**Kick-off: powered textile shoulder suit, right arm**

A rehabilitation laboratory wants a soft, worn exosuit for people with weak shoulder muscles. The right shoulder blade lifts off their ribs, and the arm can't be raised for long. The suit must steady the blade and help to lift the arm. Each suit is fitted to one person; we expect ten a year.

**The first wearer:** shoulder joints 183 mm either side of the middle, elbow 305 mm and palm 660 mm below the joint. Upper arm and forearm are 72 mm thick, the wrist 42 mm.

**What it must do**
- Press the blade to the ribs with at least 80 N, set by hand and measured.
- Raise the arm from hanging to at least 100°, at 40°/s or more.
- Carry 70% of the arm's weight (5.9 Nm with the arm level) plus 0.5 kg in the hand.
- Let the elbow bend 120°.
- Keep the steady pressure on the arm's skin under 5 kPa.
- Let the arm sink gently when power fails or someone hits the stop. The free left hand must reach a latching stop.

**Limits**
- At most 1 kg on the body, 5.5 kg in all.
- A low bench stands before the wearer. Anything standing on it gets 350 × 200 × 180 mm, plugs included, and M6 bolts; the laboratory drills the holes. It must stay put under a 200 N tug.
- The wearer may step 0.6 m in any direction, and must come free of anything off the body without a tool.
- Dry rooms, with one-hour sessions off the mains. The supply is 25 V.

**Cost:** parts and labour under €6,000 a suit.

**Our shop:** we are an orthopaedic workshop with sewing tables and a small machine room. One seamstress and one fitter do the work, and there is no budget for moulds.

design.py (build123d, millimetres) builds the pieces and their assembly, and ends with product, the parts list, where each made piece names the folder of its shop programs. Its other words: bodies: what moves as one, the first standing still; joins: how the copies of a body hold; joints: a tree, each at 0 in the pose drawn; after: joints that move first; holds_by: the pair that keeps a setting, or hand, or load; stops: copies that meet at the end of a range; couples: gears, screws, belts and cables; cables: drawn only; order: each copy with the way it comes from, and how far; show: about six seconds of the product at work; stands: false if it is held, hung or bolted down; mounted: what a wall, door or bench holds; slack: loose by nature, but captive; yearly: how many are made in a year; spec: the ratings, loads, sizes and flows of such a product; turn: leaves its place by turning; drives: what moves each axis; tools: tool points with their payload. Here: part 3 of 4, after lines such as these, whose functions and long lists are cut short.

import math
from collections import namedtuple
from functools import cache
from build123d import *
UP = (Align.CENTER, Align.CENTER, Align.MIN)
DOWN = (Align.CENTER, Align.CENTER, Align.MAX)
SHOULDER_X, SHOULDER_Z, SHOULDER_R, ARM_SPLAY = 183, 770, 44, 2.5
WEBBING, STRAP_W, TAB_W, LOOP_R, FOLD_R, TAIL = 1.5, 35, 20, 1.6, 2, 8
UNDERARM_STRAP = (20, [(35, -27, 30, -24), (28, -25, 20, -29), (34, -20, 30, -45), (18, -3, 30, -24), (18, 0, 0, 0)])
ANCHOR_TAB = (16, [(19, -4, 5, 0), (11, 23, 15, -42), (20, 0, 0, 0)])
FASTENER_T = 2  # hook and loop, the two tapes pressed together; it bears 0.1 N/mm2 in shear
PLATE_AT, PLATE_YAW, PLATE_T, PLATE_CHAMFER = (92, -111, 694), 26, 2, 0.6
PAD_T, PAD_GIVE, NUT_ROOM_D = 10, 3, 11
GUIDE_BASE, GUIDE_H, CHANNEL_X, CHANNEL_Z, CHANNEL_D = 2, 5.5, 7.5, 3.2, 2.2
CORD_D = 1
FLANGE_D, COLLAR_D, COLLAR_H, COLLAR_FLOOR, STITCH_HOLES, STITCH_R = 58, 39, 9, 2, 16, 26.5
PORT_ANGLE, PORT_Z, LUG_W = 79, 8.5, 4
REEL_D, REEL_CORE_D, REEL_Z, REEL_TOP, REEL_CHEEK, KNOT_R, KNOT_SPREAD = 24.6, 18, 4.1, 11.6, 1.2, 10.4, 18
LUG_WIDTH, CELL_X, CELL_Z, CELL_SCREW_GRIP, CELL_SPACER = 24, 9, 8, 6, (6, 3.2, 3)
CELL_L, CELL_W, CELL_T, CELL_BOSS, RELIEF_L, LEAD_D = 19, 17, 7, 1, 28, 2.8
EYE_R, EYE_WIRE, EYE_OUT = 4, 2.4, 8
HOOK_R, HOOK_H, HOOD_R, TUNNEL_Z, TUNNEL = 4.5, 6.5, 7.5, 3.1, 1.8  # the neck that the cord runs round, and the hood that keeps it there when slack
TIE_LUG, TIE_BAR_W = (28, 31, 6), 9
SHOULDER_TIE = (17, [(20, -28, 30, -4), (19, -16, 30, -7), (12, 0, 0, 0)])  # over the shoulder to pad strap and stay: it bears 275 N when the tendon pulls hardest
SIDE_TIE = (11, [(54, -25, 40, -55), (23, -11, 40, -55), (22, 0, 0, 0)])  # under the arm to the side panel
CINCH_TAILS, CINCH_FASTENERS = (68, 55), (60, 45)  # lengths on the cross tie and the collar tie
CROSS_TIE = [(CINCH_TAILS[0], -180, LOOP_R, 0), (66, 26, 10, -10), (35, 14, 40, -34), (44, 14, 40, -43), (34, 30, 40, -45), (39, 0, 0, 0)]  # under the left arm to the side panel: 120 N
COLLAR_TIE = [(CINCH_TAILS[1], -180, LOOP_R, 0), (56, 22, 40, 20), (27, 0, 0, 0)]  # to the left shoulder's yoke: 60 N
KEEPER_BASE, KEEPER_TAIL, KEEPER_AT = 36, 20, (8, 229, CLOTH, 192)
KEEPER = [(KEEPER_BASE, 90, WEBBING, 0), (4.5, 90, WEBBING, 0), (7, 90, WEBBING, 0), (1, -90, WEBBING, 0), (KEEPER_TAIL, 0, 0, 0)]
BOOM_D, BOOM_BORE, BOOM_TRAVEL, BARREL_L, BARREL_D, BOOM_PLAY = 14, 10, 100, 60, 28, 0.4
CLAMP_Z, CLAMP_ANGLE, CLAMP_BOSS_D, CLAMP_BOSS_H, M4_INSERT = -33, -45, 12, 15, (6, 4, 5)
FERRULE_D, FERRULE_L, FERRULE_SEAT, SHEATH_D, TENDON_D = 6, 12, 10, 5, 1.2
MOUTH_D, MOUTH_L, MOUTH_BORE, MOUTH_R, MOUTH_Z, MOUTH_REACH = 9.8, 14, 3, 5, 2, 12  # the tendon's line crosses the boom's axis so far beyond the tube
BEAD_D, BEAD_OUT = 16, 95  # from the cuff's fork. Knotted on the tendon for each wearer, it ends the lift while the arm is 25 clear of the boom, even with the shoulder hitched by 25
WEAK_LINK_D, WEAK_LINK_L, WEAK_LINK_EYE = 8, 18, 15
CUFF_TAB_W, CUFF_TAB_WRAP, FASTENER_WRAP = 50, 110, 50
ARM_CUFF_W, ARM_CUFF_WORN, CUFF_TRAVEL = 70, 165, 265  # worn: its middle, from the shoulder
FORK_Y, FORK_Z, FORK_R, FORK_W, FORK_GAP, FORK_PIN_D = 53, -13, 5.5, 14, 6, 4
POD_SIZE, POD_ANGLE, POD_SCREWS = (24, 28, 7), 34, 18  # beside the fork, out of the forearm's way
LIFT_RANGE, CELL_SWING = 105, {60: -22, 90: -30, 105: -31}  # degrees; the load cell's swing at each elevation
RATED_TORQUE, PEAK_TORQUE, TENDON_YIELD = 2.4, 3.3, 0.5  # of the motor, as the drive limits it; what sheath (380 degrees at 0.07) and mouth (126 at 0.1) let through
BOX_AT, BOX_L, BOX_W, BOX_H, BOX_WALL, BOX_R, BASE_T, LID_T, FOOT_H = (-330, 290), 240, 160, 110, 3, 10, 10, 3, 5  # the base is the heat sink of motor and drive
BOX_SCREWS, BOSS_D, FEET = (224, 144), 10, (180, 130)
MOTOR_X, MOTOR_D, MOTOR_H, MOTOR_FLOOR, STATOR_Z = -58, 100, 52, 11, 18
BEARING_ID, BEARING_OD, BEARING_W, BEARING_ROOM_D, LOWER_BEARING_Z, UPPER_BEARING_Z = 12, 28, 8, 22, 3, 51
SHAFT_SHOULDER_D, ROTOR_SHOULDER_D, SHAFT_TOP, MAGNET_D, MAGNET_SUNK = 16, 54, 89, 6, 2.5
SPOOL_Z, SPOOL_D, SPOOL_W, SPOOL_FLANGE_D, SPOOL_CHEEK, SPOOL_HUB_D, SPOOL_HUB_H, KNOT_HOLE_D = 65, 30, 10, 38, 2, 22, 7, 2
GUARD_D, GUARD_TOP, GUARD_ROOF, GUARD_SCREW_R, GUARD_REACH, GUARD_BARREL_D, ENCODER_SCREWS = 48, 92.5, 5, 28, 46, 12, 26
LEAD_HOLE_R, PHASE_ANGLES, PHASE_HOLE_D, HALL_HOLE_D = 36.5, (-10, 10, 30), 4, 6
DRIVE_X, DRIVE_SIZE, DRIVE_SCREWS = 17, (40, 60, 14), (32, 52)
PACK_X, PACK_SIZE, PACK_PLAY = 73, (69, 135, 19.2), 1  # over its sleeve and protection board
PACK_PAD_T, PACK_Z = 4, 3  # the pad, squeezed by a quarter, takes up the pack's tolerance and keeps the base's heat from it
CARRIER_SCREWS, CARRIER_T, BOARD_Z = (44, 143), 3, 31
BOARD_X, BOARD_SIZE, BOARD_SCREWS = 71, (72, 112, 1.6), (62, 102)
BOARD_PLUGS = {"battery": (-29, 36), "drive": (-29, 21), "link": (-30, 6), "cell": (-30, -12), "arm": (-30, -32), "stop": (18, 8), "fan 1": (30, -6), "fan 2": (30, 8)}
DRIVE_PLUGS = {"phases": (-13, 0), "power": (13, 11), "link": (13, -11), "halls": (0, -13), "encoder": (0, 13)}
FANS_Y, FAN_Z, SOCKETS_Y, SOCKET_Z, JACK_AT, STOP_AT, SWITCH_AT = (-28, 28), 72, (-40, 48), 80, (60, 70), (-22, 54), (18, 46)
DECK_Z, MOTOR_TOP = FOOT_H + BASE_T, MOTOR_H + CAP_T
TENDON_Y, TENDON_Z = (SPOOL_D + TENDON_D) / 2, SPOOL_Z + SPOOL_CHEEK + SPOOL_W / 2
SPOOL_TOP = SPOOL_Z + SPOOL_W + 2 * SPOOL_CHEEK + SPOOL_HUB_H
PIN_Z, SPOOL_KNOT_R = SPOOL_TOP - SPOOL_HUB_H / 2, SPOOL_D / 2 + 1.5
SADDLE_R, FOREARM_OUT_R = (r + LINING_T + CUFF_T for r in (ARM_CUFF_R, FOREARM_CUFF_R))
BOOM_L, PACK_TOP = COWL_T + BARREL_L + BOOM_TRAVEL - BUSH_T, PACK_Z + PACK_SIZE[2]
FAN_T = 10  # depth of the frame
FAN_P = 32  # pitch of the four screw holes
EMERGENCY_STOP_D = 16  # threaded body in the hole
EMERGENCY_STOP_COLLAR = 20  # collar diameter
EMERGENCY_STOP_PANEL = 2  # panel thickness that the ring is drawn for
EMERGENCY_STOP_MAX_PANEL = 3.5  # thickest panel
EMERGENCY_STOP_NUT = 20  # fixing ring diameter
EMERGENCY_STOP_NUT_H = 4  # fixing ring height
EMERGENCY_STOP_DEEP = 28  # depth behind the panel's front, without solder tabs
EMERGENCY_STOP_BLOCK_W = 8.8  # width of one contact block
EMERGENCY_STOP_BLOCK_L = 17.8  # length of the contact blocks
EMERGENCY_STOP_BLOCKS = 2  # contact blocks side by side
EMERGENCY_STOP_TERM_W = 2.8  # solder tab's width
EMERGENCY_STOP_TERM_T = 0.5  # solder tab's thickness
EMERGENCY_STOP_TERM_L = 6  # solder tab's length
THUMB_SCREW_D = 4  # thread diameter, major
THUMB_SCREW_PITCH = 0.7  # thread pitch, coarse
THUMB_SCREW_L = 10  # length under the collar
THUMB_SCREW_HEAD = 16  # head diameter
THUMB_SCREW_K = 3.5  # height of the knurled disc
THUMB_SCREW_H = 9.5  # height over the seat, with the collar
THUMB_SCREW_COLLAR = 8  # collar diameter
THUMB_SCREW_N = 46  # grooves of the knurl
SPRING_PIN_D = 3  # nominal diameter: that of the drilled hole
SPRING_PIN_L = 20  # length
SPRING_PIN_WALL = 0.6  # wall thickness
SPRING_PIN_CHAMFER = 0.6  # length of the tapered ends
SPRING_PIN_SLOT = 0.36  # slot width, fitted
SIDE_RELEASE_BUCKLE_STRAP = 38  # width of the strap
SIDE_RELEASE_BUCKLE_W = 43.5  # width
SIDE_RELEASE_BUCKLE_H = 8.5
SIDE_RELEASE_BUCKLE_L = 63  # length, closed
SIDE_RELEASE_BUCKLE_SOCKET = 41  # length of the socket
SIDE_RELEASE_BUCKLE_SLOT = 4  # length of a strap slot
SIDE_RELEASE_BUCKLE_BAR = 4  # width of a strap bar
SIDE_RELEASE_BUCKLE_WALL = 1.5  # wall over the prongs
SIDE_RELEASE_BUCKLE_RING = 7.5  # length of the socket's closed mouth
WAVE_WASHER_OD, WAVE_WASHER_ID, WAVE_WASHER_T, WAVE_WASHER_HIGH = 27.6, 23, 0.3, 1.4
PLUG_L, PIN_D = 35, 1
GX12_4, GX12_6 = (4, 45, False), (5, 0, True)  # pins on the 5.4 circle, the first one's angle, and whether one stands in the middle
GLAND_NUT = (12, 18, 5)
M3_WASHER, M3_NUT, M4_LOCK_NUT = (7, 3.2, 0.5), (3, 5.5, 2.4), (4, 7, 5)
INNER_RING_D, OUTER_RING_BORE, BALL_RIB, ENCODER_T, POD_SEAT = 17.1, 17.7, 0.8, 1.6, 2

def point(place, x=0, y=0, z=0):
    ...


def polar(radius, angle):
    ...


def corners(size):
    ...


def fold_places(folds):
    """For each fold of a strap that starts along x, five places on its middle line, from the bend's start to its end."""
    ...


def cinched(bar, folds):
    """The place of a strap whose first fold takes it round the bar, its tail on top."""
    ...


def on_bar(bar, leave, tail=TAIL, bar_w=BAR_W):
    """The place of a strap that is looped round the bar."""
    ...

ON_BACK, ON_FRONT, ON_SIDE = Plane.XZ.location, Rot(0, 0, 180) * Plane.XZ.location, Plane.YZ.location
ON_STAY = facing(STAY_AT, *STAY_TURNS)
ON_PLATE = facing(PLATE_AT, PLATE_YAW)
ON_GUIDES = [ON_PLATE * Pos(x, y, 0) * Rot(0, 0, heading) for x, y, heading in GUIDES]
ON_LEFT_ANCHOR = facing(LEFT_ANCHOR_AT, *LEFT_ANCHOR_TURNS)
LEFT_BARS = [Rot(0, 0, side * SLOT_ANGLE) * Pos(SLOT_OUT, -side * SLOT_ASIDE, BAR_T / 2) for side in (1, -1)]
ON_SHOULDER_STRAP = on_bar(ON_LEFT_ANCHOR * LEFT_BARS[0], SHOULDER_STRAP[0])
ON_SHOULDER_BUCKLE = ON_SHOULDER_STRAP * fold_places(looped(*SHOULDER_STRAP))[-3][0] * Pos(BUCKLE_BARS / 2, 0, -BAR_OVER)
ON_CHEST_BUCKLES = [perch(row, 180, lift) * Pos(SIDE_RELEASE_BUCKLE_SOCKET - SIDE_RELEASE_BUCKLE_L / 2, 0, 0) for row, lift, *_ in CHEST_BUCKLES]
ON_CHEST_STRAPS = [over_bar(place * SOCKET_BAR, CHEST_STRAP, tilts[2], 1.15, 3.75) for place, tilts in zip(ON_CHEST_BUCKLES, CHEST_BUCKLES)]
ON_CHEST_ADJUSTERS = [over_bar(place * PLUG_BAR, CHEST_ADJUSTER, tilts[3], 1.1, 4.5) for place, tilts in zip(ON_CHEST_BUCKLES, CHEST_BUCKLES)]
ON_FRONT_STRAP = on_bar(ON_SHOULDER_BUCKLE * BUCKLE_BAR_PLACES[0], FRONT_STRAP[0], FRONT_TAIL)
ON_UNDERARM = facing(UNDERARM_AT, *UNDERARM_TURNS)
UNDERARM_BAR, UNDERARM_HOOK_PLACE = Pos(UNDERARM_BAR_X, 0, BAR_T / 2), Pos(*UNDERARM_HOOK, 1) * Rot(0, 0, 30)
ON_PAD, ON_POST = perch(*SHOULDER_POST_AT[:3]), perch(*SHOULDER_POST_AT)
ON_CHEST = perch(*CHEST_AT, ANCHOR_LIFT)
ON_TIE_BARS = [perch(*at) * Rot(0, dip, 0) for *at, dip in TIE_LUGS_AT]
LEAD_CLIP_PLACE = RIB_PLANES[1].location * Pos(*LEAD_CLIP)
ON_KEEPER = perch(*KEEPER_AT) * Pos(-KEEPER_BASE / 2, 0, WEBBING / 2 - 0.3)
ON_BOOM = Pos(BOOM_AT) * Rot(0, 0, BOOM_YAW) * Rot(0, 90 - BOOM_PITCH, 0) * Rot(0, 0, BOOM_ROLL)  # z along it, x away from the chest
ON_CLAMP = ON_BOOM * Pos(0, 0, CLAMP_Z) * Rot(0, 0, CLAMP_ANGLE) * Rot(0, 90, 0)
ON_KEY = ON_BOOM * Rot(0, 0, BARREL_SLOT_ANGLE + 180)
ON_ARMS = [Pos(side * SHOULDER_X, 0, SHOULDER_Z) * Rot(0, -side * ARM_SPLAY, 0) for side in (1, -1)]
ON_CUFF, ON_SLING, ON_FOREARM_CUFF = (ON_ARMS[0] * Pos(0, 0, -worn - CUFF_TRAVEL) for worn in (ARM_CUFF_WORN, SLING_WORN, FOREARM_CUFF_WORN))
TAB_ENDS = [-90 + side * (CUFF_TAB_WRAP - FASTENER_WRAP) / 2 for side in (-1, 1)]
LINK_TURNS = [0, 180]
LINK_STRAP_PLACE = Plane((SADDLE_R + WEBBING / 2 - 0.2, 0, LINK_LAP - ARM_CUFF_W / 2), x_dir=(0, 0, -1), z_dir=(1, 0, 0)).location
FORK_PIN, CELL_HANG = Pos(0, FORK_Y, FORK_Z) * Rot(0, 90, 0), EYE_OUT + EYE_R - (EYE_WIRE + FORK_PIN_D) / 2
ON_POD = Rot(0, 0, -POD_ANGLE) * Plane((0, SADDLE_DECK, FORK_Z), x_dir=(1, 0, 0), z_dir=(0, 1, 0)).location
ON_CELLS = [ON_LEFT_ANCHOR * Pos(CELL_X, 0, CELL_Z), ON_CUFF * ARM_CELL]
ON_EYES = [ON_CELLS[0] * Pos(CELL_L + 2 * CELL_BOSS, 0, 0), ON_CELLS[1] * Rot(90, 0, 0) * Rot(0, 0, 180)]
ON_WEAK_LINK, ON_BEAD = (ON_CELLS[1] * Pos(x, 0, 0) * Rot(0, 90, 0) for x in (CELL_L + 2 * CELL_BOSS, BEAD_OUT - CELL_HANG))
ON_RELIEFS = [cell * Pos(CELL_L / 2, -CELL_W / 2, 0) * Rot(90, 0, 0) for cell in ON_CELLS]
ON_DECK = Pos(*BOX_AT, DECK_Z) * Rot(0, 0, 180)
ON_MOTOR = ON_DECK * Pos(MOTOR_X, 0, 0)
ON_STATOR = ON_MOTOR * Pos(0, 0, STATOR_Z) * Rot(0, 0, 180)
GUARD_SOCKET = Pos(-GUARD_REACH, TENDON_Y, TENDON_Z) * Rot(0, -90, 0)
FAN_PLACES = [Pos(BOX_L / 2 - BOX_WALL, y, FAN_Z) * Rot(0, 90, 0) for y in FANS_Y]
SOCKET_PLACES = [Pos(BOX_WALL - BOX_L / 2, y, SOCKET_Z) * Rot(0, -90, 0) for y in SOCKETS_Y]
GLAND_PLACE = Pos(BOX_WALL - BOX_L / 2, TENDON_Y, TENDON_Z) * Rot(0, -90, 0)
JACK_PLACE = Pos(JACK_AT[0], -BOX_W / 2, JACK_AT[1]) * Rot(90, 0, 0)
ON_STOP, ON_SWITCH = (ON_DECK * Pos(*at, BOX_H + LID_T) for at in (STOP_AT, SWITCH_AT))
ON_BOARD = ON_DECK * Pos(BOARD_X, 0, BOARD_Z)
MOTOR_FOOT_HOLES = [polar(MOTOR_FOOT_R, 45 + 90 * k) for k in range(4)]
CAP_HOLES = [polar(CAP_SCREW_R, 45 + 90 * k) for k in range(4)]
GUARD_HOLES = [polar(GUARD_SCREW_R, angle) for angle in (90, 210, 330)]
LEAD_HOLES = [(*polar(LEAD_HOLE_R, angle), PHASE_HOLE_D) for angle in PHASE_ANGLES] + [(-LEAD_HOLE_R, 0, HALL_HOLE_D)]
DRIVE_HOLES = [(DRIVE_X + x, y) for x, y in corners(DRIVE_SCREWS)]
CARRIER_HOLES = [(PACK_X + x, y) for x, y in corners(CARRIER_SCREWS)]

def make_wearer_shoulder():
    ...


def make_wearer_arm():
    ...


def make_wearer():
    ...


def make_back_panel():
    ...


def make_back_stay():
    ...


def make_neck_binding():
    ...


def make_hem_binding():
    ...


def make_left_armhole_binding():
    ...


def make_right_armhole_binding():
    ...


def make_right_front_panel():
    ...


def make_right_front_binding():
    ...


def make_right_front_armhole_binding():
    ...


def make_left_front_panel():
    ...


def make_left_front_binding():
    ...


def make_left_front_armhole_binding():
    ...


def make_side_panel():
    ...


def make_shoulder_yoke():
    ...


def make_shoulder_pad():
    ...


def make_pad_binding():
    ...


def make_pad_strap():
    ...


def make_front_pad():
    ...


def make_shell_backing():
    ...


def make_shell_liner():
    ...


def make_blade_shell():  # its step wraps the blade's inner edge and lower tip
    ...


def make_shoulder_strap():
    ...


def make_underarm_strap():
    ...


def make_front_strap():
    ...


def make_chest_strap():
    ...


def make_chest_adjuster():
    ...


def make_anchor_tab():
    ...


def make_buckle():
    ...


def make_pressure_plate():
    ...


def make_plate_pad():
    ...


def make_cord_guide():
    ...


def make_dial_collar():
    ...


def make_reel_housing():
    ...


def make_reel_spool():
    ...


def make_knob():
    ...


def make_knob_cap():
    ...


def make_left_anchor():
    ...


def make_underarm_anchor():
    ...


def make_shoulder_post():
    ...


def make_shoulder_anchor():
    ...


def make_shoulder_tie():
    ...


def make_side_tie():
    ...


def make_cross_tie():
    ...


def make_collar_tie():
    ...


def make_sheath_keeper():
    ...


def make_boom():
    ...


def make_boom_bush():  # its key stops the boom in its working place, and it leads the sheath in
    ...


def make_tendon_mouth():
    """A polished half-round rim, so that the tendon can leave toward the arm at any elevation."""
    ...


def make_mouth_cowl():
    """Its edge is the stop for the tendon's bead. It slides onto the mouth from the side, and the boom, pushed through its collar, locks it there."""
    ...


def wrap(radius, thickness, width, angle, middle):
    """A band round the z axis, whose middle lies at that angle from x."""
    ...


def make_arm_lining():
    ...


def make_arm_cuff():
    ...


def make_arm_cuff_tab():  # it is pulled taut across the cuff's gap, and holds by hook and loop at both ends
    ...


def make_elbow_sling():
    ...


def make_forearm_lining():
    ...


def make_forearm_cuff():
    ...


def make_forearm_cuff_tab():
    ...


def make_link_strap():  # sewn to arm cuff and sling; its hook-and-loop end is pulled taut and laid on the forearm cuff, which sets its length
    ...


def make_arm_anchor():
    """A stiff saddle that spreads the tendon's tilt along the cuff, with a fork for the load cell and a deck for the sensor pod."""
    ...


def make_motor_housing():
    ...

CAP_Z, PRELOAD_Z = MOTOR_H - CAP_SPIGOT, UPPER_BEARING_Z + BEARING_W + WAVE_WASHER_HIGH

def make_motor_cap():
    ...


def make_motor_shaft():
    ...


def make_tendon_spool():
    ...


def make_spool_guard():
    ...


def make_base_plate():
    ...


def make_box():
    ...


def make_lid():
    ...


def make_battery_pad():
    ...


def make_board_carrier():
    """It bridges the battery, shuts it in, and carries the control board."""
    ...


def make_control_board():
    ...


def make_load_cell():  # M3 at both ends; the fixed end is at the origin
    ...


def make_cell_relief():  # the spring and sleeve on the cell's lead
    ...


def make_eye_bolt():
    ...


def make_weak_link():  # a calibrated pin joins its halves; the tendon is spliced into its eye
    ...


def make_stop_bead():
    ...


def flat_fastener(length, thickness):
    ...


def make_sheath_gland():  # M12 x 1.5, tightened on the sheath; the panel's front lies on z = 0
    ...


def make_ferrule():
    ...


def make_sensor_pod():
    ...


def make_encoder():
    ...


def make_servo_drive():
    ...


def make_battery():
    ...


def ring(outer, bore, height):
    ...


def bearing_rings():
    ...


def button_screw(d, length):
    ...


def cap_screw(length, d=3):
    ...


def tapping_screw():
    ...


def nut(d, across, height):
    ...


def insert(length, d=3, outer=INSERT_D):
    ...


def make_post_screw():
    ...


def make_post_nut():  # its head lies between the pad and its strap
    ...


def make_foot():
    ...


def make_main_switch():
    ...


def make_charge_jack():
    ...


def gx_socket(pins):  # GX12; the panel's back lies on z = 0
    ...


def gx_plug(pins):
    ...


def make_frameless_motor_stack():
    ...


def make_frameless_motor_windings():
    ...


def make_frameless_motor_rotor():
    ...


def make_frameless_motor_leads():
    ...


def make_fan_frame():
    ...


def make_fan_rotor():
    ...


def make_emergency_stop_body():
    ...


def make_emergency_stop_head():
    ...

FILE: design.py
def make_emergency_stop_nut():
    with BuildPart() as nut:
        with Locations((0, 0, -EMERGENCY_STOP_PANEL - EMERGENCY_STOP_NUT_H / 2)):
            Cylinder(EMERGENCY_STOP_NUT / 2, EMERGENCY_STOP_NUT_H)
            with PolarLocations(EMERGENCY_STOP_NUT / 2, 12):
                Cylinder(0.05 * EMERGENCY_STOP_NUT, EMERGENCY_STOP_NUT_H, mode=Mode.SUBTRACT)
            Cylinder(EMERGENCY_STOP_D / 2, EMERGENCY_STOP_NUT_H, mode=Mode.SUBTRACT)
    return nut.part


def make_emergency_stop_contacts():
    top = -EMERGENCY_STOP_MAX_PANEL - EMERGENCY_STOP_NUT_H - 2
    with BuildPart() as contacts:
        with Locations((0, 0, top - 3)):
            Box(EMERGENCY_STOP_COLLAR, EMERGENCY_STOP_COLLAR, 6)  # coupling on the body's end
        fillet(contacts.edges().filter_by(Axis.Z), 2)
        with Locations((0, 0, (top - 6 - EMERGENCY_STOP_DEEP) / 2)):
            with GridLocations(EMERGENCY_STOP_BLOCK_W, 0, EMERGENCY_STOP_BLOCKS, 1):
                Box(EMERGENCY_STOP_BLOCK_W - 0.3, EMERGENCY_STOP_BLOCK_L, EMERGENCY_STOP_DEEP + top - 6)
        with Locations((0, 0, -EMERGENCY_STOP_DEEP - EMERGENCY_STOP_TERM_L / 2)):
            with GridLocations(EMERGENCY_STOP_BLOCK_W, EMERGENCY_STOP_BLOCK_L - 1.6 * EMERGENCY_STOP_TERM_W, EMERGENCY_STOP_BLOCKS, 2):
                Box(EMERGENCY_STOP_TERM_W, EMERGENCY_STOP_TERM_T, EMERGENCY_STOP_TERM_L)
    return contacts.part


def make_wave_washer():
    wave = (WAVE_WASHER_HIGH - WAVE_WASHER_T) / 2
    rims = [Edge.make_spline([(*polar(d / 2, a), wave + polar(wave, 3 * a)[0]) for a in range(0, 360, 10)], periodic=True) for d in (WAVE_WASHER_ID, WAVE_WASHER_OD)]
    with BuildPart() as washer:
        extrude(Face.make_surface_from_curves(*rims), amount=WAVE_WASHER_T, dir=(0, 0, 1))
    return washer.part


def make_thumb_screw():
    with BuildPart() as thumb_screw:
        with Locations((0, 0, THUMB_SCREW_H)):
            Cylinder(THUMB_SCREW_HEAD / 2, THUMB_SCREW_K, align=DOWN)
        chamfer(thumb_screw.edges().filter_by(GeomType.CIRCLE), THUMB_SCREW_K * 0.12)
        with Locations((0, 0, THUMB_SCREW_H - THUMB_SCREW_K / 2)):
            with PolarLocations(THUMB_SCREW_HEAD / 2, THUMB_SCREW_N):
                Box(0.6, 0.6, THUMB_SCREW_K, rotation=(0, 0, 45), mode=Mode.SUBTRACT)  # straight knurl
            Cylinder(THUMB_SCREW_COLLAR / 2, THUMB_SCREW_H - THUMB_SCREW_K / 2, align=DOWN)
        Cylinder(THUMB_SCREW_D / 2, THUMB_SCREW_L, align=DOWN)
        chamfer(thumb_screw.faces().sort_by(Axis.Z)[0].edges(), THUMB_SCREW_PITCH * 0.6)
    return thumb_screw.part


def make_cross_pin():
    with BuildPart() as pin:
        with Locations((0, 0, -SPRING_PIN_L / 2)):
            Cylinder(SPRING_PIN_D / 2, SPRING_PIN_L)
            chamfer(pin.edges().filter_by(GeomType.CIRCLE), SPRING_PIN_CHAMFER, 0.5 * SPRING_PIN_WALL)
            Cylinder(SPRING_PIN_D / 2 - SPRING_PIN_WALL, SPRING_PIN_L, mode=Mode.SUBTRACT)
        with Locations((0, -SPRING_PIN_D / 2, -SPRING_PIN_L / 2)):
            Box(SPRING_PIN_SLOT, SPRING_PIN_D, SPRING_PIN_L, mode=Mode.SUBTRACT)
    return pin.part


def make_side_release_buckle_socket():
    deep = SIDE_RELEASE_BUCKLE_SOCKET - 1.6 * SIDE_RELEASE_BUCKLE_BAR - SIDE_RELEASE_BUCKLE_SLOT  # the pocket for the prongs
    with BuildPart() as socket:
        with BuildSketch():
            with Locations((-SIDE_RELEASE_BUCKLE_SOCKET / 2, 0)):
                RectangleRounded(SIDE_RELEASE_BUCKLE_SOCKET, SIDE_RELEASE_BUCKLE_W, 0.1 * SIDE_RELEASE_BUCKLE_W)
            for side in (-1, 1):  # bays where fingers reach the prongs
                with Locations((-SIDE_RELEASE_BUCKLE_RING - 0.45 * (deep - SIDE_RELEASE_BUCKLE_RING), side * SIDE_RELEASE_BUCKLE_W * 0.62)):
                    Ellipse(0.42 * (deep - SIDE_RELEASE_BUCKLE_RING), 0.27 * SIDE_RELEASE_BUCKLE_W, mode=Mode.SUBTRACT)
        extrude(amount=SIDE_RELEASE_BUCKLE_H)
        with BuildSketch(Plane.XZ):  # side view: thinner towards the strap
            Polygon((0, 0), (0, SIDE_RELEASE_BUCKLE_H), (-deep * 0.7, SIDE_RELEASE_BUCKLE_H), (-SIDE_RELEASE_BUCKLE_SOCKET, 0.72 * SIDE_RELEASE_BUCKLE_H), (-SIDE_RELEASE_BUCKLE_SOCKET, 0.28 * SIDE_RELEASE_BUCKLE_H), (-deep * 0.7, 0), align=None)
        extrude(amount=SIDE_RELEASE_BUCKLE_W, both=True, mode=Mode.INTERSECT)
        fillet(socket.faces().sort_by(Axis.Z)[-1].edges() + socket.faces().sort_by(Axis.Z)[0].edges(), 0.06 * SIDE_RELEASE_BUCKLE_H)
        with Locations((-deep / 2, 0, SIDE_RELEASE_BUCKLE_H / 2)):
            Box(deep, 0.84 * SIDE_RELEASE_BUCKLE_W, SIDE_RELEASE_BUCKLE_H - 2 * SIDE_RELEASE_BUCKLE_WALL, mode=Mode.SUBTRACT)
        with Locations((-SIDE_RELEASE_BUCKLE_RING - 0.43 * (deep - SIDE_RELEASE_BUCKLE_RING), 0, SIDE_RELEASE_BUCKLE_H / 2)):  # the windows at the sides
            Box(0.86 * (deep - SIDE_RELEASE_BUCKLE_RING), SIDE_RELEASE_BUCKLE_W + 1, SIDE_RELEASE_BUCKLE_H - 2 * SIDE_RELEASE_BUCKLE_WALL, mode=Mode.SUBTRACT)
        with Locations((-SIDE_RELEASE_BUCKLE_SOCKET + SIDE_RELEASE_BUCKLE_BAR + SIDE_RELEASE_BUCKLE_SLOT / 2, 0)):
            Box(SIDE_RELEASE_BUCKLE_SLOT, SIDE_RELEASE_BUCKLE_STRAP + 1, 3 * SIDE_RELEASE_BUCKLE_H, mode=Mode.SUBTRACT)
    return socket.part


def make_side_release_buckle_plug():
    tip, base = SIDE_RELEASE_BUCKLE_SOCKET - 1.6 * SIDE_RELEASE_BUCKLE_BAR - SIDE_RELEASE_BUCKLE_SLOT - 1, SIDE_RELEASE_BUCKLE_L - SIDE_RELEASE_BUCKLE_SOCKET
    arm, thick = 0.42 * SIDE_RELEASE_BUCKLE_W - 0.2, 0.09 * SIDE_RELEASE_BUCKLE_W
    with BuildPart() as plug:
        with BuildSketch(Plane.XY.offset(SIDE_RELEASE_BUCKLE_WALL + 0.2)):
            for side in (-1, 1):  # prongs, each with a shoulder behind the socket's mouth
                with BuildLine():
                    Polyline((1, side * (arm - thick)), (1, side * arm), (-SIDE_RELEASE_BUCKLE_RING - 0.2, side * arm), (-SIDE_RELEASE_BUCKLE_RING - 0.2, side * SIDE_RELEASE_BUCKLE_W / 2))
                    Spline((-SIDE_RELEASE_BUCKLE_RING - 0.2, side * SIDE_RELEASE_BUCKLE_W / 2), (-0.5 * (SIDE_RELEASE_BUCKLE_RING + tip), side * 0.47 * SIDE_RELEASE_BUCKLE_W), (-tip, side * 0.24 * SIDE_RELEASE_BUCKLE_W))
                    Polyline((-tip, side * 0.24 * SIDE_RELEASE_BUCKLE_W), (-tip, side * 0.17 * SIDE_RELEASE_BUCKLE_W), (-0.5 * (SIDE_RELEASE_BUCKLE_RING + tip), side * (arm - thick)), (1, side * (arm - thick)))
                make_face()
            with Locations((1 - tip * 0.42, 0)):
                Rectangle(tip * 0.84, 0.12 * SIDE_RELEASE_BUCKLE_W)  # the guide between them
        extrude(amount=SIDE_RELEASE_BUCKLE_H - 2 * SIDE_RELEASE_BUCKLE_WALL - 0.4)
        with BuildSketch(Plane.XZ):  # side view of the half that stays outside
            Polygon((0.1, 0), (0.1, SIDE_RELEASE_BUCKLE_H), (0.2 * base, SIDE_RELEASE_BUCKLE_H), (base, 0.7 * SIDE_RELEASE_BUCKLE_H), (base, 0.3 * SIDE_RELEASE_BUCKLE_H), (0.2 * base, 0), align=None)
        extrude(amount=SIDE_RELEASE_BUCKLE_W / 2, both=True)
        fillet(plug.edges().group_by(Axis.X)[-1].filter_by(Axis.Z), 0.1 * SIDE_RELEASE_BUCKLE_W)
        with Locations(*[(base - SIDE_RELEASE_BUCKLE_BAR - SIDE_RELEASE_BUCKLE_SLOT / 2 - k * (SIDE_RELEASE_BUCKLE_BAR + SIDE_RELEASE_BUCKLE_SLOT), 0) for k in (0, 1)]):
            Box(SIDE_RELEASE_BUCKLE_SLOT, SIDE_RELEASE_BUCKLE_STRAP + 1, 3 * SIDE_RELEASE_BUCKLE_H, mode=Mode.SUBTRACT)
    return plug.part


if __name__ == "__main__":
    shoulder, arm, chest_strap, adjuster, guide = make_wearer_shoulder(), make_wearer_arm(), make_chest_strap(), make_chest_adjuster(), make_cord_guide()
    buckle_socket, buckle_plug = make_side_release_buckle_socket(), make_side_release_buckle_plug()
    side_panel, yoke, link_strap, ferrule, foot = make_side_panel(), make_shoulder_yoke(), make_link_strap(), make_ferrule(), make_foot()
    cell, relief, eye, fan_frame, fan_rotor = make_load_cell(), make_cell_relief(), make_eye_bolt(), make_fan_frame(), make_fan_rotor()
    arm_fastener, forearm_fastener = (wrap(r, FASTENER_T, CUFF_TAB_W, FASTENER_WRAP, 0) for r in (SADDLE_R, FOREARM_OUT_R))
    small_screw = tapping_screw()
    inner_ring, outer_ring = bearing_rings()
    bearings = [ON_MOTOR * Pos(0, 0, z) for z in (LOWER_BEARING_Z, UPPER_BEARING_Z)]
    fan_screws = [fan * Pos(x, y, 0) for fan in FAN_PLACES for x, y in corners((FAN_P, FAN_P))]
    box_bottom = [ON_DECK * Pos(x, y, 0) * Rot(180, 0, 0) for x, y in corners(BOX_SCREWS)]
    box_top = [ON_DECK * Pos(x, y, BOX_H) for x, y in corners(BOX_SCREWS)]
    board_screws = [ON_BOARD * Pos(x, y, 0) for x, y in corners(BOARD_SCREWS)]
    from_inside = Rot(180, 0, 0)
    assembly = Compound(children=[
        Location() * make_wearer(),  # Wearer-1
        *[place * Rot(0, 0, turn) * shoulder for place, turn in zip(ON_ARMS, (0, 180))],  # Wearer shoulder
        *[place * arm for place in ON_ARMS],  # Wearer arm
        ON_PLATE * make_shell_liner(),  # Shell liner-1
        ON_PLATE * make_blade_shell(),  # Blade shell-1
        ON_PLATE * make_shell_backing(),  # Shell backing-1
        ON_STAY * make_back_stay(),  # Back stay-1
        ON_BACK * make_back_panel(),  # Back panel-1

        ON_BACK * make_neck_binding(),  # Neck binding-1
        ON_BACK * make_hem_binding(),  # Hem binding-1
        ON_BACK * make_left_armhole_binding(),  # Left armhole binding-1
        ON_BACK * make_right_armhole_binding(),  # Right armhole binding-1
        ON_FRONT * make_right_front_panel(),  # Right front panel-1
        ON_FRONT * make_left_front_panel(),  # Left front panel-1
        ON_FRONT * make_right_front_binding(),  # Right front binding-1
        ON_FRONT * make_left_front_binding(),  # Left front binding-1
        ON_FRONT * make_right_front_armhole_binding(),  # Right front armhole binding-1
        ON_FRONT * make_left_front_armhole_binding(),  # Left front armhole binding-1
        *[Rot(0, 0, turn) * ON_SIDE * side_panel for turn in (0, 180)],  # Side panel
        *[Rot(0, 0, turn) * yoke for turn in (0, 180)],  # Shoulder yoke
        ON_PAD * make_shoulder_pad(),  # Shoulder pad-1
        ON_PAD * make_pad_binding(),  # Pad binding-1
        ON_PAD * make_pad_strap(),  # Pad strap-1
        ON_CHEST * make_front_pad(),  # Front pad-1
        ON_SHOULDER_BUCKLE * make_buckle(),  # Shoulder buckle-1
        *[place * buckle_socket for place in ON_CHEST_BUCKLES],  # Chest buckle socket
        *[place * buckle_plug for place in ON_CHEST_BUCKLES],  # Chest buckle plug
        *[place * chest_strap for place in ON_CHEST_STRAPS],  # Chest strap
        *[place * adjuster for place in ON_CHEST_ADJUSTERS],  # Chest adjuster
        ON_SHOULDER_STRAP * make_shoulder_strap(),  # Shoulder strap-1
        ON_FRONT_STRAP * make_front_strap(),  # Front strap-1
        on_bar(ON_LEFT_ANCHOR * LEFT_BARS[1], UNDERARM_STRAP[0]) * make_underarm_strap(),  # Underarm strap-1
        ON_LEFT_ANCHOR * make_left_anchor(),  # Left anchor-1
        *[place * cell for place in ON_CELLS],  # Load cell
        *[place * relief for place in ON_RELIEFS],  # Cell relief
        *[place * eye for place in ON_EYES],  # Eye bolt
        ON_CELLS[0] * Pos(-CELL_SCREW_GRIP, 0, 0) * Rot(0, -90, 0) * cap_screw(10),  # Cell screw-1
        ON_CELLS[0] * Rot(0, -90, 0) * ring(*CELL_SPACER),  # Cell spacer-1
        ON_UNDERARM * make_underarm_anchor(),  # Underarm anchor-1
        on_bar(ON_UNDERARM * UNDERARM_BAR, ANCHOR_TAB[0]) * make_anchor_tab(),  # Anchor tab-1
        ON_POST * make_shoulder_post(),  # Shoulder post-1
        ON_POST * Pos(0, 0, HOOK_H) * Rot(0, 0, 60) * make_post_screw(),  # Post screw-1
        ON_POST * Pos(0, 0, -WEBBING) * from_inside * make_post_nut(),  # Post nut-1
        ON_PLATE * make_pressure_plate(),  # Pressure plate-1
        ON_PLATE * Pos(0, 0, -PLATE_T - PAD_T) * make_plate_pad(),  # Plate pad-1
        *[place * guide for place in ON_GUIDES],  # Cord guide
        *[place * Pos(0, 0, GUIDE_BASE) * button_screw(4, 10) for place in ON_GUIDES],  # Guide screw
        *[place * Pos(0, 0, -PLATE_T) * from_inside * nut(*M4_LOCK_NUT) for place in ON_GUIDES],  # Guide nut
        ON_PLATE * make_dial_collar(),  # Dial collar-1
        ON_PLATE * make_reel_housing(),  # Reel housing-1
        ON_PLATE * make_reel_spool(),  # Reel spool-1
        ON_PLATE * make_knob(),  # Knob-1
        ON_PLATE * make_knob_cap(),  # Knob cap-1
        ON_PLATE * Pos(0, 0, -PLATE_T - M3_WASHER[2]) * ring(*M3_WASHER),  # Dial washer-1
        ON_PLATE * Pos(0, 0, -PLATE_T - M3_WASHER[2]) * Rot(180, 0, 0) * button_screw(3, 10),  # Dial screw-1
        ON_CHEST * make_shoulder_anchor(),  # Shoulder anchor-1
        on_bar(ON_TIE_BARS[0], SHOULDER_TIE[0], bar_w=TIE_BAR_W) * make_shoulder_tie(),  # Shoulder tie-1
        on_bar(ON_TIE_BARS[1], SIDE_TIE[0], bar_w=TIE_BAR_W) * make_side_tie(),  # Side tie-1
        cinched(ON_TIE_BARS[2], CROSS_TIE) * make_cross_tie(),  # Cross tie-1
        cinched(ON_TIE_BARS[3], COLLAR_TIE) * make_collar_tie(),  # Collar tie-1
        ON_TIE_BARS[2] * Pos(CINCH_TAILS[0], 0, 0) * flat_fastener(CINCH_FASTENERS[0], 2 * LOOP_R),  # Cross fastener-1
        ON_TIE_BARS[3] * Pos(CINCH_TAILS[1], 0, 0) * flat_fastener(CINCH_FASTENERS[1], 2 * LOOP_R),  # Collar fastener-1
        ON_KEEPER * make_sheath_keeper(),  # Sheath keeper-1
        ON_KEEPER * fold_places(KEEPER)[-2][-1] * Pos(KEEPER_TAIL, 0, (WEBBING + FASTENER_T) / 2) * flat_fastener(KEEPER_TAIL, FASTENER_T),  # Keeper fastener-1
        ON_BOOM * make_boom(),  # Boom-1
        ON_KEY * Pos(0, 0, -BOOM_L) * make_boom_bush(),  # Boom bush-1
        ON_CLAMP * Pos(0, 0, CLAMP_BOSS_H) * insert(*M4_INSERT),  # Boom insert-1
        ON_CLAMP * Pos(0, 0, BOOM_D / 2 + THUMB_SCREW_L) * make_thumb_screw(),  # Boom screw-1
        ON_BOOM * make_tendon_mouth(),  # Tendon mouth-1
        ON_KEY * make_mouth_cowl(),  # Mouth cowl-1
        ON_MOTOR * GUARD_SOCKET * Pos(0, 0, -FERRULE_SEAT) * ferrule,  # Ferrule-1
        ON_BOOM * Pos(0, 0, FERRULE_SEAT - MOUTH_L) * from_inside * ferrule,  # Ferrule-2
        ON_BEAD * make_stop_bead(),  # Stop bead-1
        ON_WEAK_LINK * make_weak_link(),  # Weak link-1
        ON_CUFF * make_arm_lining(),  # Arm lining-1
        ON_CUFF * make_arm_cuff(),  # Arm cuff-1
        *[ON_CUFF * Rot(0, 0, turn) * arm_fastener for turn in TAB_ENDS],  # Arm fastener
        ON_CUFF * make_arm_cuff_tab(),  # Arm cuff tab-1
        ON_CUFF * make_arm_anchor(),  # Arm anchor-1
        ON_CUFF * FORK_PIN * Pos(0, 0, FORK_W / 2) * cap_screw(20, FORK_PIN_D),  # Fork screw-1
        ON_CUFF * FORK_PIN * Pos(0, 0, -FORK_W / 2) * from_inside * nut(*M4_LOCK_NUT),  # Fork nut-1
        ON_CUFF * ON_POD * make_sensor_pod(),  # Sensor pod-1
        *[ON_CUFF * ON_POD * Pos(side * POD_SCREWS / 2, 0, POD_SEAT) * small_screw for side in (-1, 1)],  # Pod screw
        ON_SLING * make_elbow_sling(),  # Elbow sling-1
        ON_FOREARM_CUFF * make_forearm_lining(),  # Forearm lining-1
        ON_FOREARM_CUFF * make_forearm_cuff(),  # Forearm cuff-1
        *[ON_FOREARM_CUFF * Rot(0, 0, turn) * forearm_fastener for turn in TAB_ENDS + LINK_TURNS],  # Forearm fastener
        ON_FOREARM_CUFF * make_forearm_cuff_tab(),  # Forearm cuff tab-1
        *[ON_CUFF * Rot(0, 0, turn) * LINK_STRAP_PLACE * link_strap for turn in LINK_TURNS],  # Link strap
        ON_DECK * make_base_plate(),  # Base plate-1
        *[ON_DECK * Pos(x, y, -BASE_T) * foot for x, y in corners(FEET)],  # Foot
        ON_MOTOR * make_motor_housing(),  # Motor housing-1
        *[ON_MOTOR * Pos(x, y, -BASE_T) * Rot(180, 0, 0) * button_screw(4, 16) for x, y in MOTOR_FOOT_HOLES],  # Motor screw
        ON_STATOR * make_frameless_motor_stack(),  # Stator-1
        ON_STATOR * make_frameless_motor_windings(),  # Windings-1
        ON_STATOR * make_frameless_motor_leads(),  # Motor leads-1
        ON_STATOR * make_frameless_motor_rotor(),  # Rotor-1
        ON_MOTOR * make_motor_shaft(),  # Motor shaft-1
        *[place * inner_ring for place in bearings],  # Bearing inner ring
        *[place * outer_ring for place in bearings],  # Bearing outer ring
        bearings[1] * Pos(0, 0, BEARING_W) * make_wave_washer(),  # Wave washer-1
        ON_MOTOR * make_motor_cap(),  # Motor cap-1
        *[ON_MOTOR * Pos(x, y, MOTOR_TOP) * cap_screw(20) for x, y in CAP_HOLES],  # Cap screw
        ON_MOTOR * make_tendon_spool(),  # Tendon spool-1
        ON_MOTOR * Pos(SPRING_PIN_L / 2, 0, PIN_Z) * Rot(0, 90, 0) * make_cross_pin(),  # Cross pin-1
        ON_MOTOR * Pos(0, 0, SHAFT_TOP - MAGNET_SUNK) * Cylinder(MAGNET_D / 2, 3, align=UP),  # Encoder magnet-1
        ON_MOTOR * make_spool_guard(),  # Spool guard-1
        *[ON_MOTOR * Pos(x, y, MOTOR_TOP + 3) * cap_screw(10) for x, y in GUARD_HOLES],  # Guard screw
        ON_MOTOR * Pos(0, 0, GUARD_TOP) * make_encoder(),  # Encoder-1
        *[ON_MOTOR * Pos(0, side * ENCODER_SCREWS / 2, GUARD_TOP + ENCODER_T) * small_screw for side in (-1, 1)],  # Encoder screw
        ON_DECK * Pos(DRIVE_X, 0, 0) * make_servo_drive(),  # Servo drive-1
        *[ON_DECK * Pos(x, y, 3) * cap_screw(10) for x, y in DRIVE_HOLES],  # Drive screw
        ON_DECK * Pos(PACK_X, 0, 0) * make_battery_pad(),  # Battery pad-1
        ON_DECK * Pos(PACK_X, 0, PACK_Z) * make_battery(),  # Battery-1
        ON_DECK * make_board_carrier(),  # Board carrier-1
        *[ON_DECK * Pos(x, y, PACK_TOP + CARRIER_T) * cap_screw(35) for x, y in CARRIER_HOLES],  # Carrier screw
        *[place * insert(4) for place in board_screws],  # Board insert
        ON_BOARD * make_control_board(),  # Control board-1
        *[place * Pos(0, 0, BOARD_SIZE[2]) * button_screw(3, 6) for place in board_screws],  # Board screw
        ON_DECK * make_box(),  # Box-1
        *[place * insert(6) for place in box_bottom + box_top],  # Box insert
        *[place * Pos(0, 0, BASE_T) * button_screw(3, 16) for place in box_bottom],  # Base screw
        *[ON_DECK * place * Pos(0, 0, -FAN_T) * fan_frame for place in FAN_PLACES],  # Fan frame
        *[ON_DECK * place * Pos(0, 0, -FAN_T) * fan_rotor for place in FAN_PLACES],  # Fan rotor
        *[ON_DECK * place * Pos(0, 0, BOX_WALL) * button_screw(3, 16) for place in fan_screws],  # Fan screw
        *[ON_DECK * place * Pos(0, 0, -FAN_T - M3_NUT[2]) * nut(*M3_NUT) for place in fan_screws],  # Fan nut
        ON_DECK * SOCKET_PLACES[0] * gx_socket(GX12_4),  # Stabiliser socket-1
        ON_DECK * SOCKET_PLACES[1] * gx_socket(GX12_6),  # Sensor socket-1
        *[ON_DECK * place * Pos(0, 0, BOX_WALL) * nut(12, 14, 2) for place in SOCKET_PLACES],  # Socket nut
        ON_DECK * SOCKET_PLACES[0] * gx_plug(GX12_4),  # Stabiliser plug-1
        ON_DECK * SOCKET_PLACES[1] * gx_plug(GX12_6),  # Sensor plug-1
        ON_DECK * GLAND_PLACE * Pos(0, 0, BOX_WALL) * make_sheath_gland(),  # Sheath gland-1
        ON_DECK * GLAND_PLACE * from_inside * nut(*GLAND_NUT),  # Gland nut-1
        ON_DECK * JACK_PLACE * make_charge_jack(),  # Charge jack-1
        ON_DECK * JACK_PLACE * Pos(0, 0, -BOX_WALL - 4) * nut(8, 13, 4),  # Jack nut-1
        ON_DECK * Pos(0, 0, BOX_H) * make_lid(),  # Lid-1
        *[place * Pos(0, 0, LID_T) * button_screw(3, 8) for place in box_top],  # Lid screw
        ON_SWITCH * make_main_switch(),  # Main switch-1
        ON_STOP * make_emergency_stop_body(),  # Stop button body-1
        ON_STOP * make_emergency_stop_head(),  # Stop button head-1
        ON_STOP * Pos(0, 0, EMERGENCY_STOP_PANEL - LID_T) * make_emergency_stop_nut(),  # Stop button nut-1
        ON_STOP * make_emergency_stop_contacts(),  # Stop button contacts-1
    ])


# Cords and cables


def xyz(vector):
    return [round(v, 3) for v in Vector(vector)]


def heading(place, x=0, y=0, z=1):
    return xyz(point(place, x, y, z) - place.position)


def on(body, place, *points):
    return [(body, point(place, *p)) for p in points]


def cable(d, finish, radius, way):
    """A cable along the corners (body, point) of its way: straight between them, and round each at that radius, or as near it as there is room for."""
    runs = [b[1] - a[1] for a, b in zip(way, way[1:])]
    wish = [0] + [radius * math.tan(math.radians(a.get_angle(b)) / 2) for a, b in zip(runs, runs[1:])] + [0]
    share = [min(1, run.length / max(a + b, 0.01)) for run, a, b in zip(runs, wish, wish[1:])]
    cut = [w * min(share[max(k - 1, 0):k + 1]) for k, w in enumerate(wish)]
    through = []
    for k, run in enumerate(runs):
        along = run.normalized()
        ends = [(way[k][0], way[k][1] + along * cut[k]), (way[k + 1][0], way[k + 1][1] - along * cut[k + 1])]
        through += [[body, xyz(at), xyz(along)] for body, at in ends[:1 if run.length - cut[k] - cut[k + 1] < 0.2 and k < len(runs) - 1 else 2]]
    return {"d": d, "finish": finish, "through": through}


def through_guide(number, side):
    return on("plate", ON_GUIDES[number], (CHANNEL_X, 11 * side, CHANNEL_Z), (CHANNEL_X, -11 * side, CHANNEL_Z))


def round_hook(place, lead):
    r, z = HOOK_R + CORD_D / 2, TUNNEL_Z
    return on("frame", place, (-lead, -r, z), (r, -r, z), (r, r, z), (-lead, r, z))


def from_reel(side):
    return (on("reel", ON_PLATE, (*polar(KNOT_R, side * PORT_ANGLE), REEL_TOP), (*polar(KNOT_R, side * PORT_ANGLE), PORT_Z))
            + on("plate", ON_PLATE, (*polar(COLLAR_D / 2 + 1, side * PORT_ANGLE), PORT_Z)))


OVER_EDGE = [(x, y, CORD_D) for x, y in ((34.5, 61.5), (18, 72), (-69.5, 16.5), (-72.5, -13.5), (42, -68.5), (46.5, -54))]  # where the strands bend over the plate's rim
OVER_PAD = (23.5, 83, CORD_D - PLATE_T)
EYE_INSIDE, EYE_SIDE = EYE_OUT + EYE_R - (EYE_WIRE + CORD_D) / 2, (EYE_WIRE + CORD_D) / 2
CORD = (from_reel(1) + through_guide(0, 1) + on("plate", ON_PLATE, OVER_EDGE[0]) + round_hook(ON_POST, 18) + on("plate", ON_PLATE, OVER_PAD, OVER_EDGE[1])
        + through_guide(1, 1) + through_guide(2, -1) + on("plate", ON_PLATE, OVER_EDGE[2])
        + on("frame", ON_EYES[0], (EYE_INSIDE, 0, EYE_SIDE), (EYE_INSIDE, 0, -EYE_SIDE), (EYE_INSIDE + 5, -1, -EYE_SIDE)) + on("plate", ON_PLATE, OVER_EDGE[3])
        + through_guide(3, -1) + through_guide(4, 1) + on("plate", ON_PLATE, OVER_EDGE[4]) + round_hook(ON_UNDERARM * UNDERARM_HOOK_PLACE, 6)
        + on("plate", ON_PLATE, OVER_EDGE[5]) + through_guide(5, 1) + from_reel(-1)[::-1])


def round_mouth(toward):
    """The tendon's corners over the mouth's rim, as it leaves toward that point."""
    aim = point(ON_BOOM.inverse(), *toward) - Vector(0, 0, MOUTH_REACH)
    bend = aim.get_angle(Vector(0, 0, 1)) / 2
    run = (MOUTH_R + TENDON_D / 2) * math.tan(math.radians(bend / 2))
    throat = ON_BOOM * Rot(0, 0, math.degrees(math.atan2(aim.Y, aim.X))) * Pos((MOUTH_BORE - TENDON_D) / 2, 0, MOUTH_Z)
    return on("boom", throat, (0, 0, -MOUTH_Z), (0, 0, run)) + on("boom", throat * Pos(0, 0, run) * Rot(0, bend, 0), (0, 0, 2 * run))


def through_keeper(x):
    return on("frame", ON_KEEPER, *[(KEEPER_BASE + x, side * TAB_W, 4.5) for side in (1, -1)])


def slack(start, reach, lying, rise):
    """The corners of a slack loop: from the box out to x = reach, back at that height, and up before the wearer's hip at rise (x, y)."""
    return on("frame", Location(), start, (LOOP_X, start.Y, start.Z), (reach, start.Y, lying), (reach, LOOP_Y, lying), (*rise, lying), (*rise, HIP_Z))


# The sheath, 1.6 m long, lies in a loop that pays out for a step of 0.7 m in any direction, and slides in its keeper as the boom is drawn out
KEEPER_X, SHEATH_BEND, LOOP_X, LOOP_Y, HIP_Z = (-5.6, -0.8), 70, -120, 125, 350
SHEATH = (slack(point(ON_MOTOR * GUARD_SOCKET, z=1 - FERRULE_SEAT), 120, SHEATH_D / 2, (-108, 96)) + through_keeper(KEEPER_X[0])
          + on("frame", ON_BOOM, (0, 0, -BOOM_L - 40)) + on("boom", ON_BOOM, (0, 0, FERRULE_SEAT - MOUTH_L - 1)))

# The tendon passes its stop bead and ends in the weak link, which parts before the load cell is overloaded if the arm is forced down against the motor
OVER_BICEPS = point(ON_ARMS[0], 0, 88, -100)  # it hangs slack until the arm is lifted
tendon = cable(TENDON_D, "white polyethylene cord", 3, on("rotor", ON_MOTOR, (0, SPOOL_KNOT_R, SPOOL_TOP - SPOOL_HUB_H), (0, SPOOL_KNOT_R, TENDON_Z), (-10, TENDON_Y, TENDON_Z)))
tendon["through"] += cable(TENDON_D, "", SHEATH_BEND, SHEATH)["through"]
tendon["through"] += cable(TENDON_D, "", MOUTH_R + TENDON_D / 2, round_mouth(OVER_BICEPS) + [("shoulder", OVER_BICEPS)])["through"][:-1]
tendon["through"] += [["shoulder", xyz(OVER_BICEPS), heading(ON_ARMS[0] * Rot(-20, 0, 0), z=-1)]]
tendon["through"] += cable(TENDON_D, "", 0, on("cell", ON_BEAD, (0, 0, BEAD_D / 2)) + on("cell", ON_WEAK_LINK, (0, 0, WEAK_LINK_EYE)))["through"]

# Both leads have more slack than the sheath, which comes taut first. The red one hangs to the bench and lies loose on it
RED_LEAD = (on("frame", ON_RELIEFS[0], (0, 0, 0), (0, 0, RELIEF_L + 8))
            + on("frame", Location(), (-94, -105, 670), (-107, -94, 620), (-114, -76, 550), (-127, -64, 485), (-146, -60, 445), (-168, -60, 405), (-260, -110, 300))
            + on("frame", Pos(0, 0, LEAD_D / 2), (-380, -130), (-420, 110), (-165, 150), (-130, 440), (20, 420)) + on("frame", ON_DECK * SOCKET_PLACES[0], (0, 0, 190), (0, 0, PLUG_L - 15)))
ARM_LEAD = (slack(point(ON_DECK * SOCKET_PLACES[1], z=PLUG_L - 15), 190, SHEATH_D + 2, (-101, 99)) + through_keeper(KEEPER_X[1])
            + on("frame", Location(), (-66, 112, 660), (20, 128, 700)) + on("frame", ON_CHEST * LEAD_CLIP_PLACE, (10, 0, -40), (0, 0, -12), (0, 0, 12), (0, 5, 42))
            + on("shoulder", ON_ARMS[0], (-30, 37, -60), (10, 47, -95)) + on("cuff", ON_CUFF * ON_POD, (-4, -60, 4), (-4, -POD_SIZE[1] / 2, 4)))


def to_board(name, pin=0, height=24):
    """The last corners of a wire that comes down into a plug of the control board; pin is its distance from the plug's middle."""
    x, y = BOARD_PLUGS[name]
    return [(BOARD_X + x, y + pin, BOARD_Z + height), (BOARD_X + x, y + pin, BOARD_Z + BOARD_SIZE[2])]


def to_drive(name, pin=0, height=50):
    x, y = DRIVE_PLUGS[name]
    return [(DRIVE_X + x, y + pin, height), (DRIVE_X + x, y + pin, DRIVE_SIZE[2])]


def wire(d, colour, *points):
    return cable(d, f"{colour} plastic", 3.5 * d, on("frame", ON_DECK, *points))


def from_battery(y, height):
    return [(PACK_X - PACK_SIZE[0] / 2, y, PACK_TOP - 4), (27, y, PACK_TOP - 4), (27, y, height)]


def from_switch(side, low):
    return [(SWITCH_AT[0] + 3.5 * side, SWITCH_AT[1], z) for z in (BOX_H + LID_T - 17, low)]


def from_socket(y):
    return [(BOX_WALL + 10 - BOX_L / 2, y, SOCKET_Z), (-60, y, SOCKET_Z)]


JACK_BACK, OVER_CAP, STOP_TABS_Z = 13 - BOX_W / 2, MOTOR_TOP + 13, BOX_H + LID_T - EMERGENCY_STOP_DEEP - EMERGENCY_STOP_TERM_L
BOX_WIRES = [
    # The lid's wires are tied in loops, so that it can be laid beside the box with them on
    wire(2, "red", *from_battery(24, 72), (92, 24, 72), (92, 66, 72), (SWITCH_AT[0] + 3.5, 66, 72), *from_switch(1, 72)[::-1]),
    wire(2, "red", *from_switch(-1, 80), (SWITCH_AT[0] - 3.5, 70, 80), (96, 70, 80), (96, 38, 80), *to_board("battery", 2, 80 - BOARD_Z)),
    *[wire(1.4, "yellow", *[(STOP_AT[0] + 4.4, STOP_AT[1] + 6.7 * side, z) for z in (STOP_TABS_Z, 66)], (-40, 71, 66 + side), (-75, 71, 58 + side), (-75, 58, 58 + side),
           (88, 58, 58 + side), *to_board("stop", 2.5 * side, 58 + side - BOARD_Z)) for side in (-1, 1)],
    wire(2, "black", *from_battery(29, 50), *to_board("battery", -2, 19)),
    *[wire(1.6, colour, *from_battery(y, z), (JACK_AT[0] + x, -40, JACK_AT[1]), (JACK_AT[0] + x, JACK_BACK, JACK_AT[1])) for colour, x, y, z in (("red", -1.5, -29, 56), ("black", 1.5, -24, 60))],
    *[wire(2, colour, *to_board("drive", 2 * pin)[::-1], *to_drive("power", pin, 55)) for colour, pin in (("red", 2), ("black", -2))],
    wire(3, "grey", *to_board("link")[::-1], *to_drive("link", 0, 55)),
    *[wire(1.2, colour, (BOX_L / 2 - BOX_WALL - FAN_T, y + pin, FAN_Z), (98, y + pin, FAN_Z), *to_board(name, pin))
      for name, y in zip(("fan 1", "fan 2"), FANS_Y) for colour, pin in (("red", 1.2), ("black", -1.2))],
    *[wire(2, colour, *[(MOTOR_X + x, y, z) for z in (MOTOR_TOP - 1.5, OVER_CAP)], *to_drive("phases", pin, OVER_CAP)) for colour, pin, (x, y, _) in zip(("blue", "yellow", "green"), (-5, 0, 5), LEAD_HOLES)],
    wire(3, "grey", (MOTOR_X - LEAD_HOLE_R, 0, CAP_Z - 1), *[(x, y, OVER_CAP - 2) for x, y in ((MOTOR_X - LEAD_HOLE_R, 0), (MOTOR_X - 22, -30), (-10, -30))], *to_drive("halls", 0, OVER_CAP - 8)),
    wire(3, "grey", (MOTOR_X + 9, 0, GUARD_TOP + 4), (-15, 0, GUARD_TOP + 4), *to_drive("encoder", 0, GUARD_TOP - 8)),
    wire(3, "grey", *from_socket(SOCKETS_Y[0]), (-10, -22, SOCKET_Z), *to_board("cell", 0, 50)),
    wire(3.5, "grey", *from_socket(SOCKETS_Y[1]), (0, 26, 92), (52, 10, 90), *to_board("arm", 0, 50)),
]


# The product


def made(name, material, finish, **more):
    return {name: {"folder": name.lower().replace(" ", "_"), "material": material, "finish": finish, **more}}


def bought(what, *names, **more):
    return {name: {"bought": what, **more} for name in names}


def thread(d, pitch, start, end, male=False):
    return {"male": male, "d": d, "pitch": pitch, "from": list(start), "to": list(end)}


def tapped(d, pitch, holes, z0, z1):
    return [thread(d, pitch, (x, y, z0), (x, y, z1)) for x, y in holes]


def one(*names):
    return [f"{name}-1" for name in names]


def some(name, count):
    return [f"{name}-{k + 1}" for k in range(count)]


def join(kind, first, *others):
    return [[first, other, kind] for other in others]


def put(copies, way, travel=40):
    return {"put": [copies] if isinstance(copies, str) else copies, "from": heading(way) if isinstance(way, Location) else list(way), "travel": travel}


def laced(*copies, how="threaded"):
    return [{"put": [copy], "in_place": how} for copy in copies]


def free_tendon(elevation):
    """From the mouth of the drawn-out boom to the fork of the worn cuff."""
    fork = point(Pos(ON_ARMS[0].position) * Rot(elevation, 0, 0) * Rot(0, -ARM_SPLAY, 0), 0, FORK_Y, FORK_Z - ARM_CUFF_WORN)
    return (point(ON_BOOM, z=BOOM_TRAVEL + MOUTH_REACH) - fork).length


def at_shoulder(torque):
    """What the motor's torque gives on the tendon's mean lever. Rated, the cuff gets 77 N; its lever is 135 with the arm level and 137 at the top of the range."""
    return round(torque * SPOOL_RATIO * TENDON_YIELD, 1)


BACK_BINDINGS = ["Neck binding", "Hem binding", "Left armhole binding", "Right armhole binding"]
RIGHT_BINDINGS, LEFT_BINDINGS = ([f"{side} front binding", f"{side} front armhole binding"] for side in ("Right", "Left"))
TEXTILES = ["Back panel", "Right front panel", "Left front panel", "Side panel", "Shoulder yoke", "Shoulder pad", "Pad strap", "Front pad", "Shoulder strap", "Front strap", "Underarm strap",
            "Chest strap", "Chest adjuster", "Shoulder tie", "Side tie", "Sheath keeper", "Arm cuff", "Arm cuff tab", "Forearm cuff", "Forearm cuff tab", "Link strap", "Shell backing",
            "Back stay", "Cross tie", "Collar tie", "Elbow sling"]

SINTERED = ["Cord guide", "Underarm anchor", "Shoulder post", "Shoulder anchor", "Boom bush", "Mouth cowl", "Arm anchor", "Spool guard", "Board carrier"]
DIAL_PARTS = ["Dial collar", "Reel housing", "Reel spool", "Knob", "Knob cap"]
DIAL, BINDER = "lacing reel with ratchet, dial 35, push to lock and pull to release, M3 centre fixing", "binding screw M4, barrel 5 x 7, slotted heads 9.5, nickel plated"
DUMMY, MOTOR = "jointed dress dummy", "frameless torque motor 85 x 23, bore 51, 2.4 N m at 10.5 A, Hall sensors and thermistor"
CELL, BUCKLE, FAN = "miniature S-beam load cell 220 N, M3", "side-release buckle 38 mm, acetal, black", "axial fan 40 x 40 x 10, 5 V, 11 m3/h"
STOP = "emergency stop button 16 mm, 30 mm head, twist release, 1 NC"
GX_METAL, GX_SOCKET_THREAD, GX_PLUG_THREAD = {"material": "zinc alloy, nickel plated", "finish": "nickel"}, [thread(12, 1, (0, 0, 0), (0, 0, 9.5), male=True)], tapped(12, 1, [(0, 0)], 5.5, 9.5)
ARM_FASTENERS, FOREARM_FASTENERS = some("Arm fastener", 2), some("Forearm fastener", 4)
ABOVE, BELOW, BEHIND, BEFORE, RIGHT, LEFT = (0, 0, 1), (0, 0, -1), (0, -1, 0), (0, 1, 0), (1, 0, 0), (-1, 0, 0)
UNDER_PLATE, ARM_AXIS, FORK_AXIS, BOOM_TAIL = ON_PLATE * Rot(180, 0, 0), heading(ON_ARMS[0]), ON_CUFF * FORK_PIN, heading(ON_BOOM, z=-1)
SPOOL_RATIO = (free_tendon(0) - free_tendon(LIFT_RANGE)) / math.radians(LIFT_RANGE) / TENDON_Y

product = {
    "name": "Textile shoulder exosuit with shoulder-blade stabiliser",
    "yearly": 10,
    "pieces": {
        **bought(DUMMY, "Wearer", "Wearer shoulder", prop=True, material="foam", finish="#d9bba0 fabric"),
        **bought(DUMMY, "Wearer arm", prop=True, material="foam", finish="#c08c58 plastic"),
        **{key: entry for name in TEXTILES for key, entry in made(name, "fabric", "black fabric").items()},
        **{key: entry for name in SINTERED for key, entry in made(name, "PA12", "black plastic").items()},
        **made("Anchor tab", "fabric", "#b8d414 fabric"),
        **made("Left anchor", "PA12", "#303234 plastic"),
        **made("Blade shell", "PETG", "white plastic"),
        **made("Shell liner", "felt", "grey fabric"),
        **made("Arm lining", "silicone", "grey rubber"),
        **made("Forearm lining", "silicone", "grey rubber"),
        **made("Pressure plate", "phenolic laminate", "#38403e plastic"),
        **made("Plate pad", "foam", "#3c3a36 plastic"),
        **made("Battery pad", "foam", "black plastic"),
        **made("Boom", "aluminium 6061-T6", "aluminium"),
        **made("Tendon mouth", "stainless steel 303", "stainless steel"),
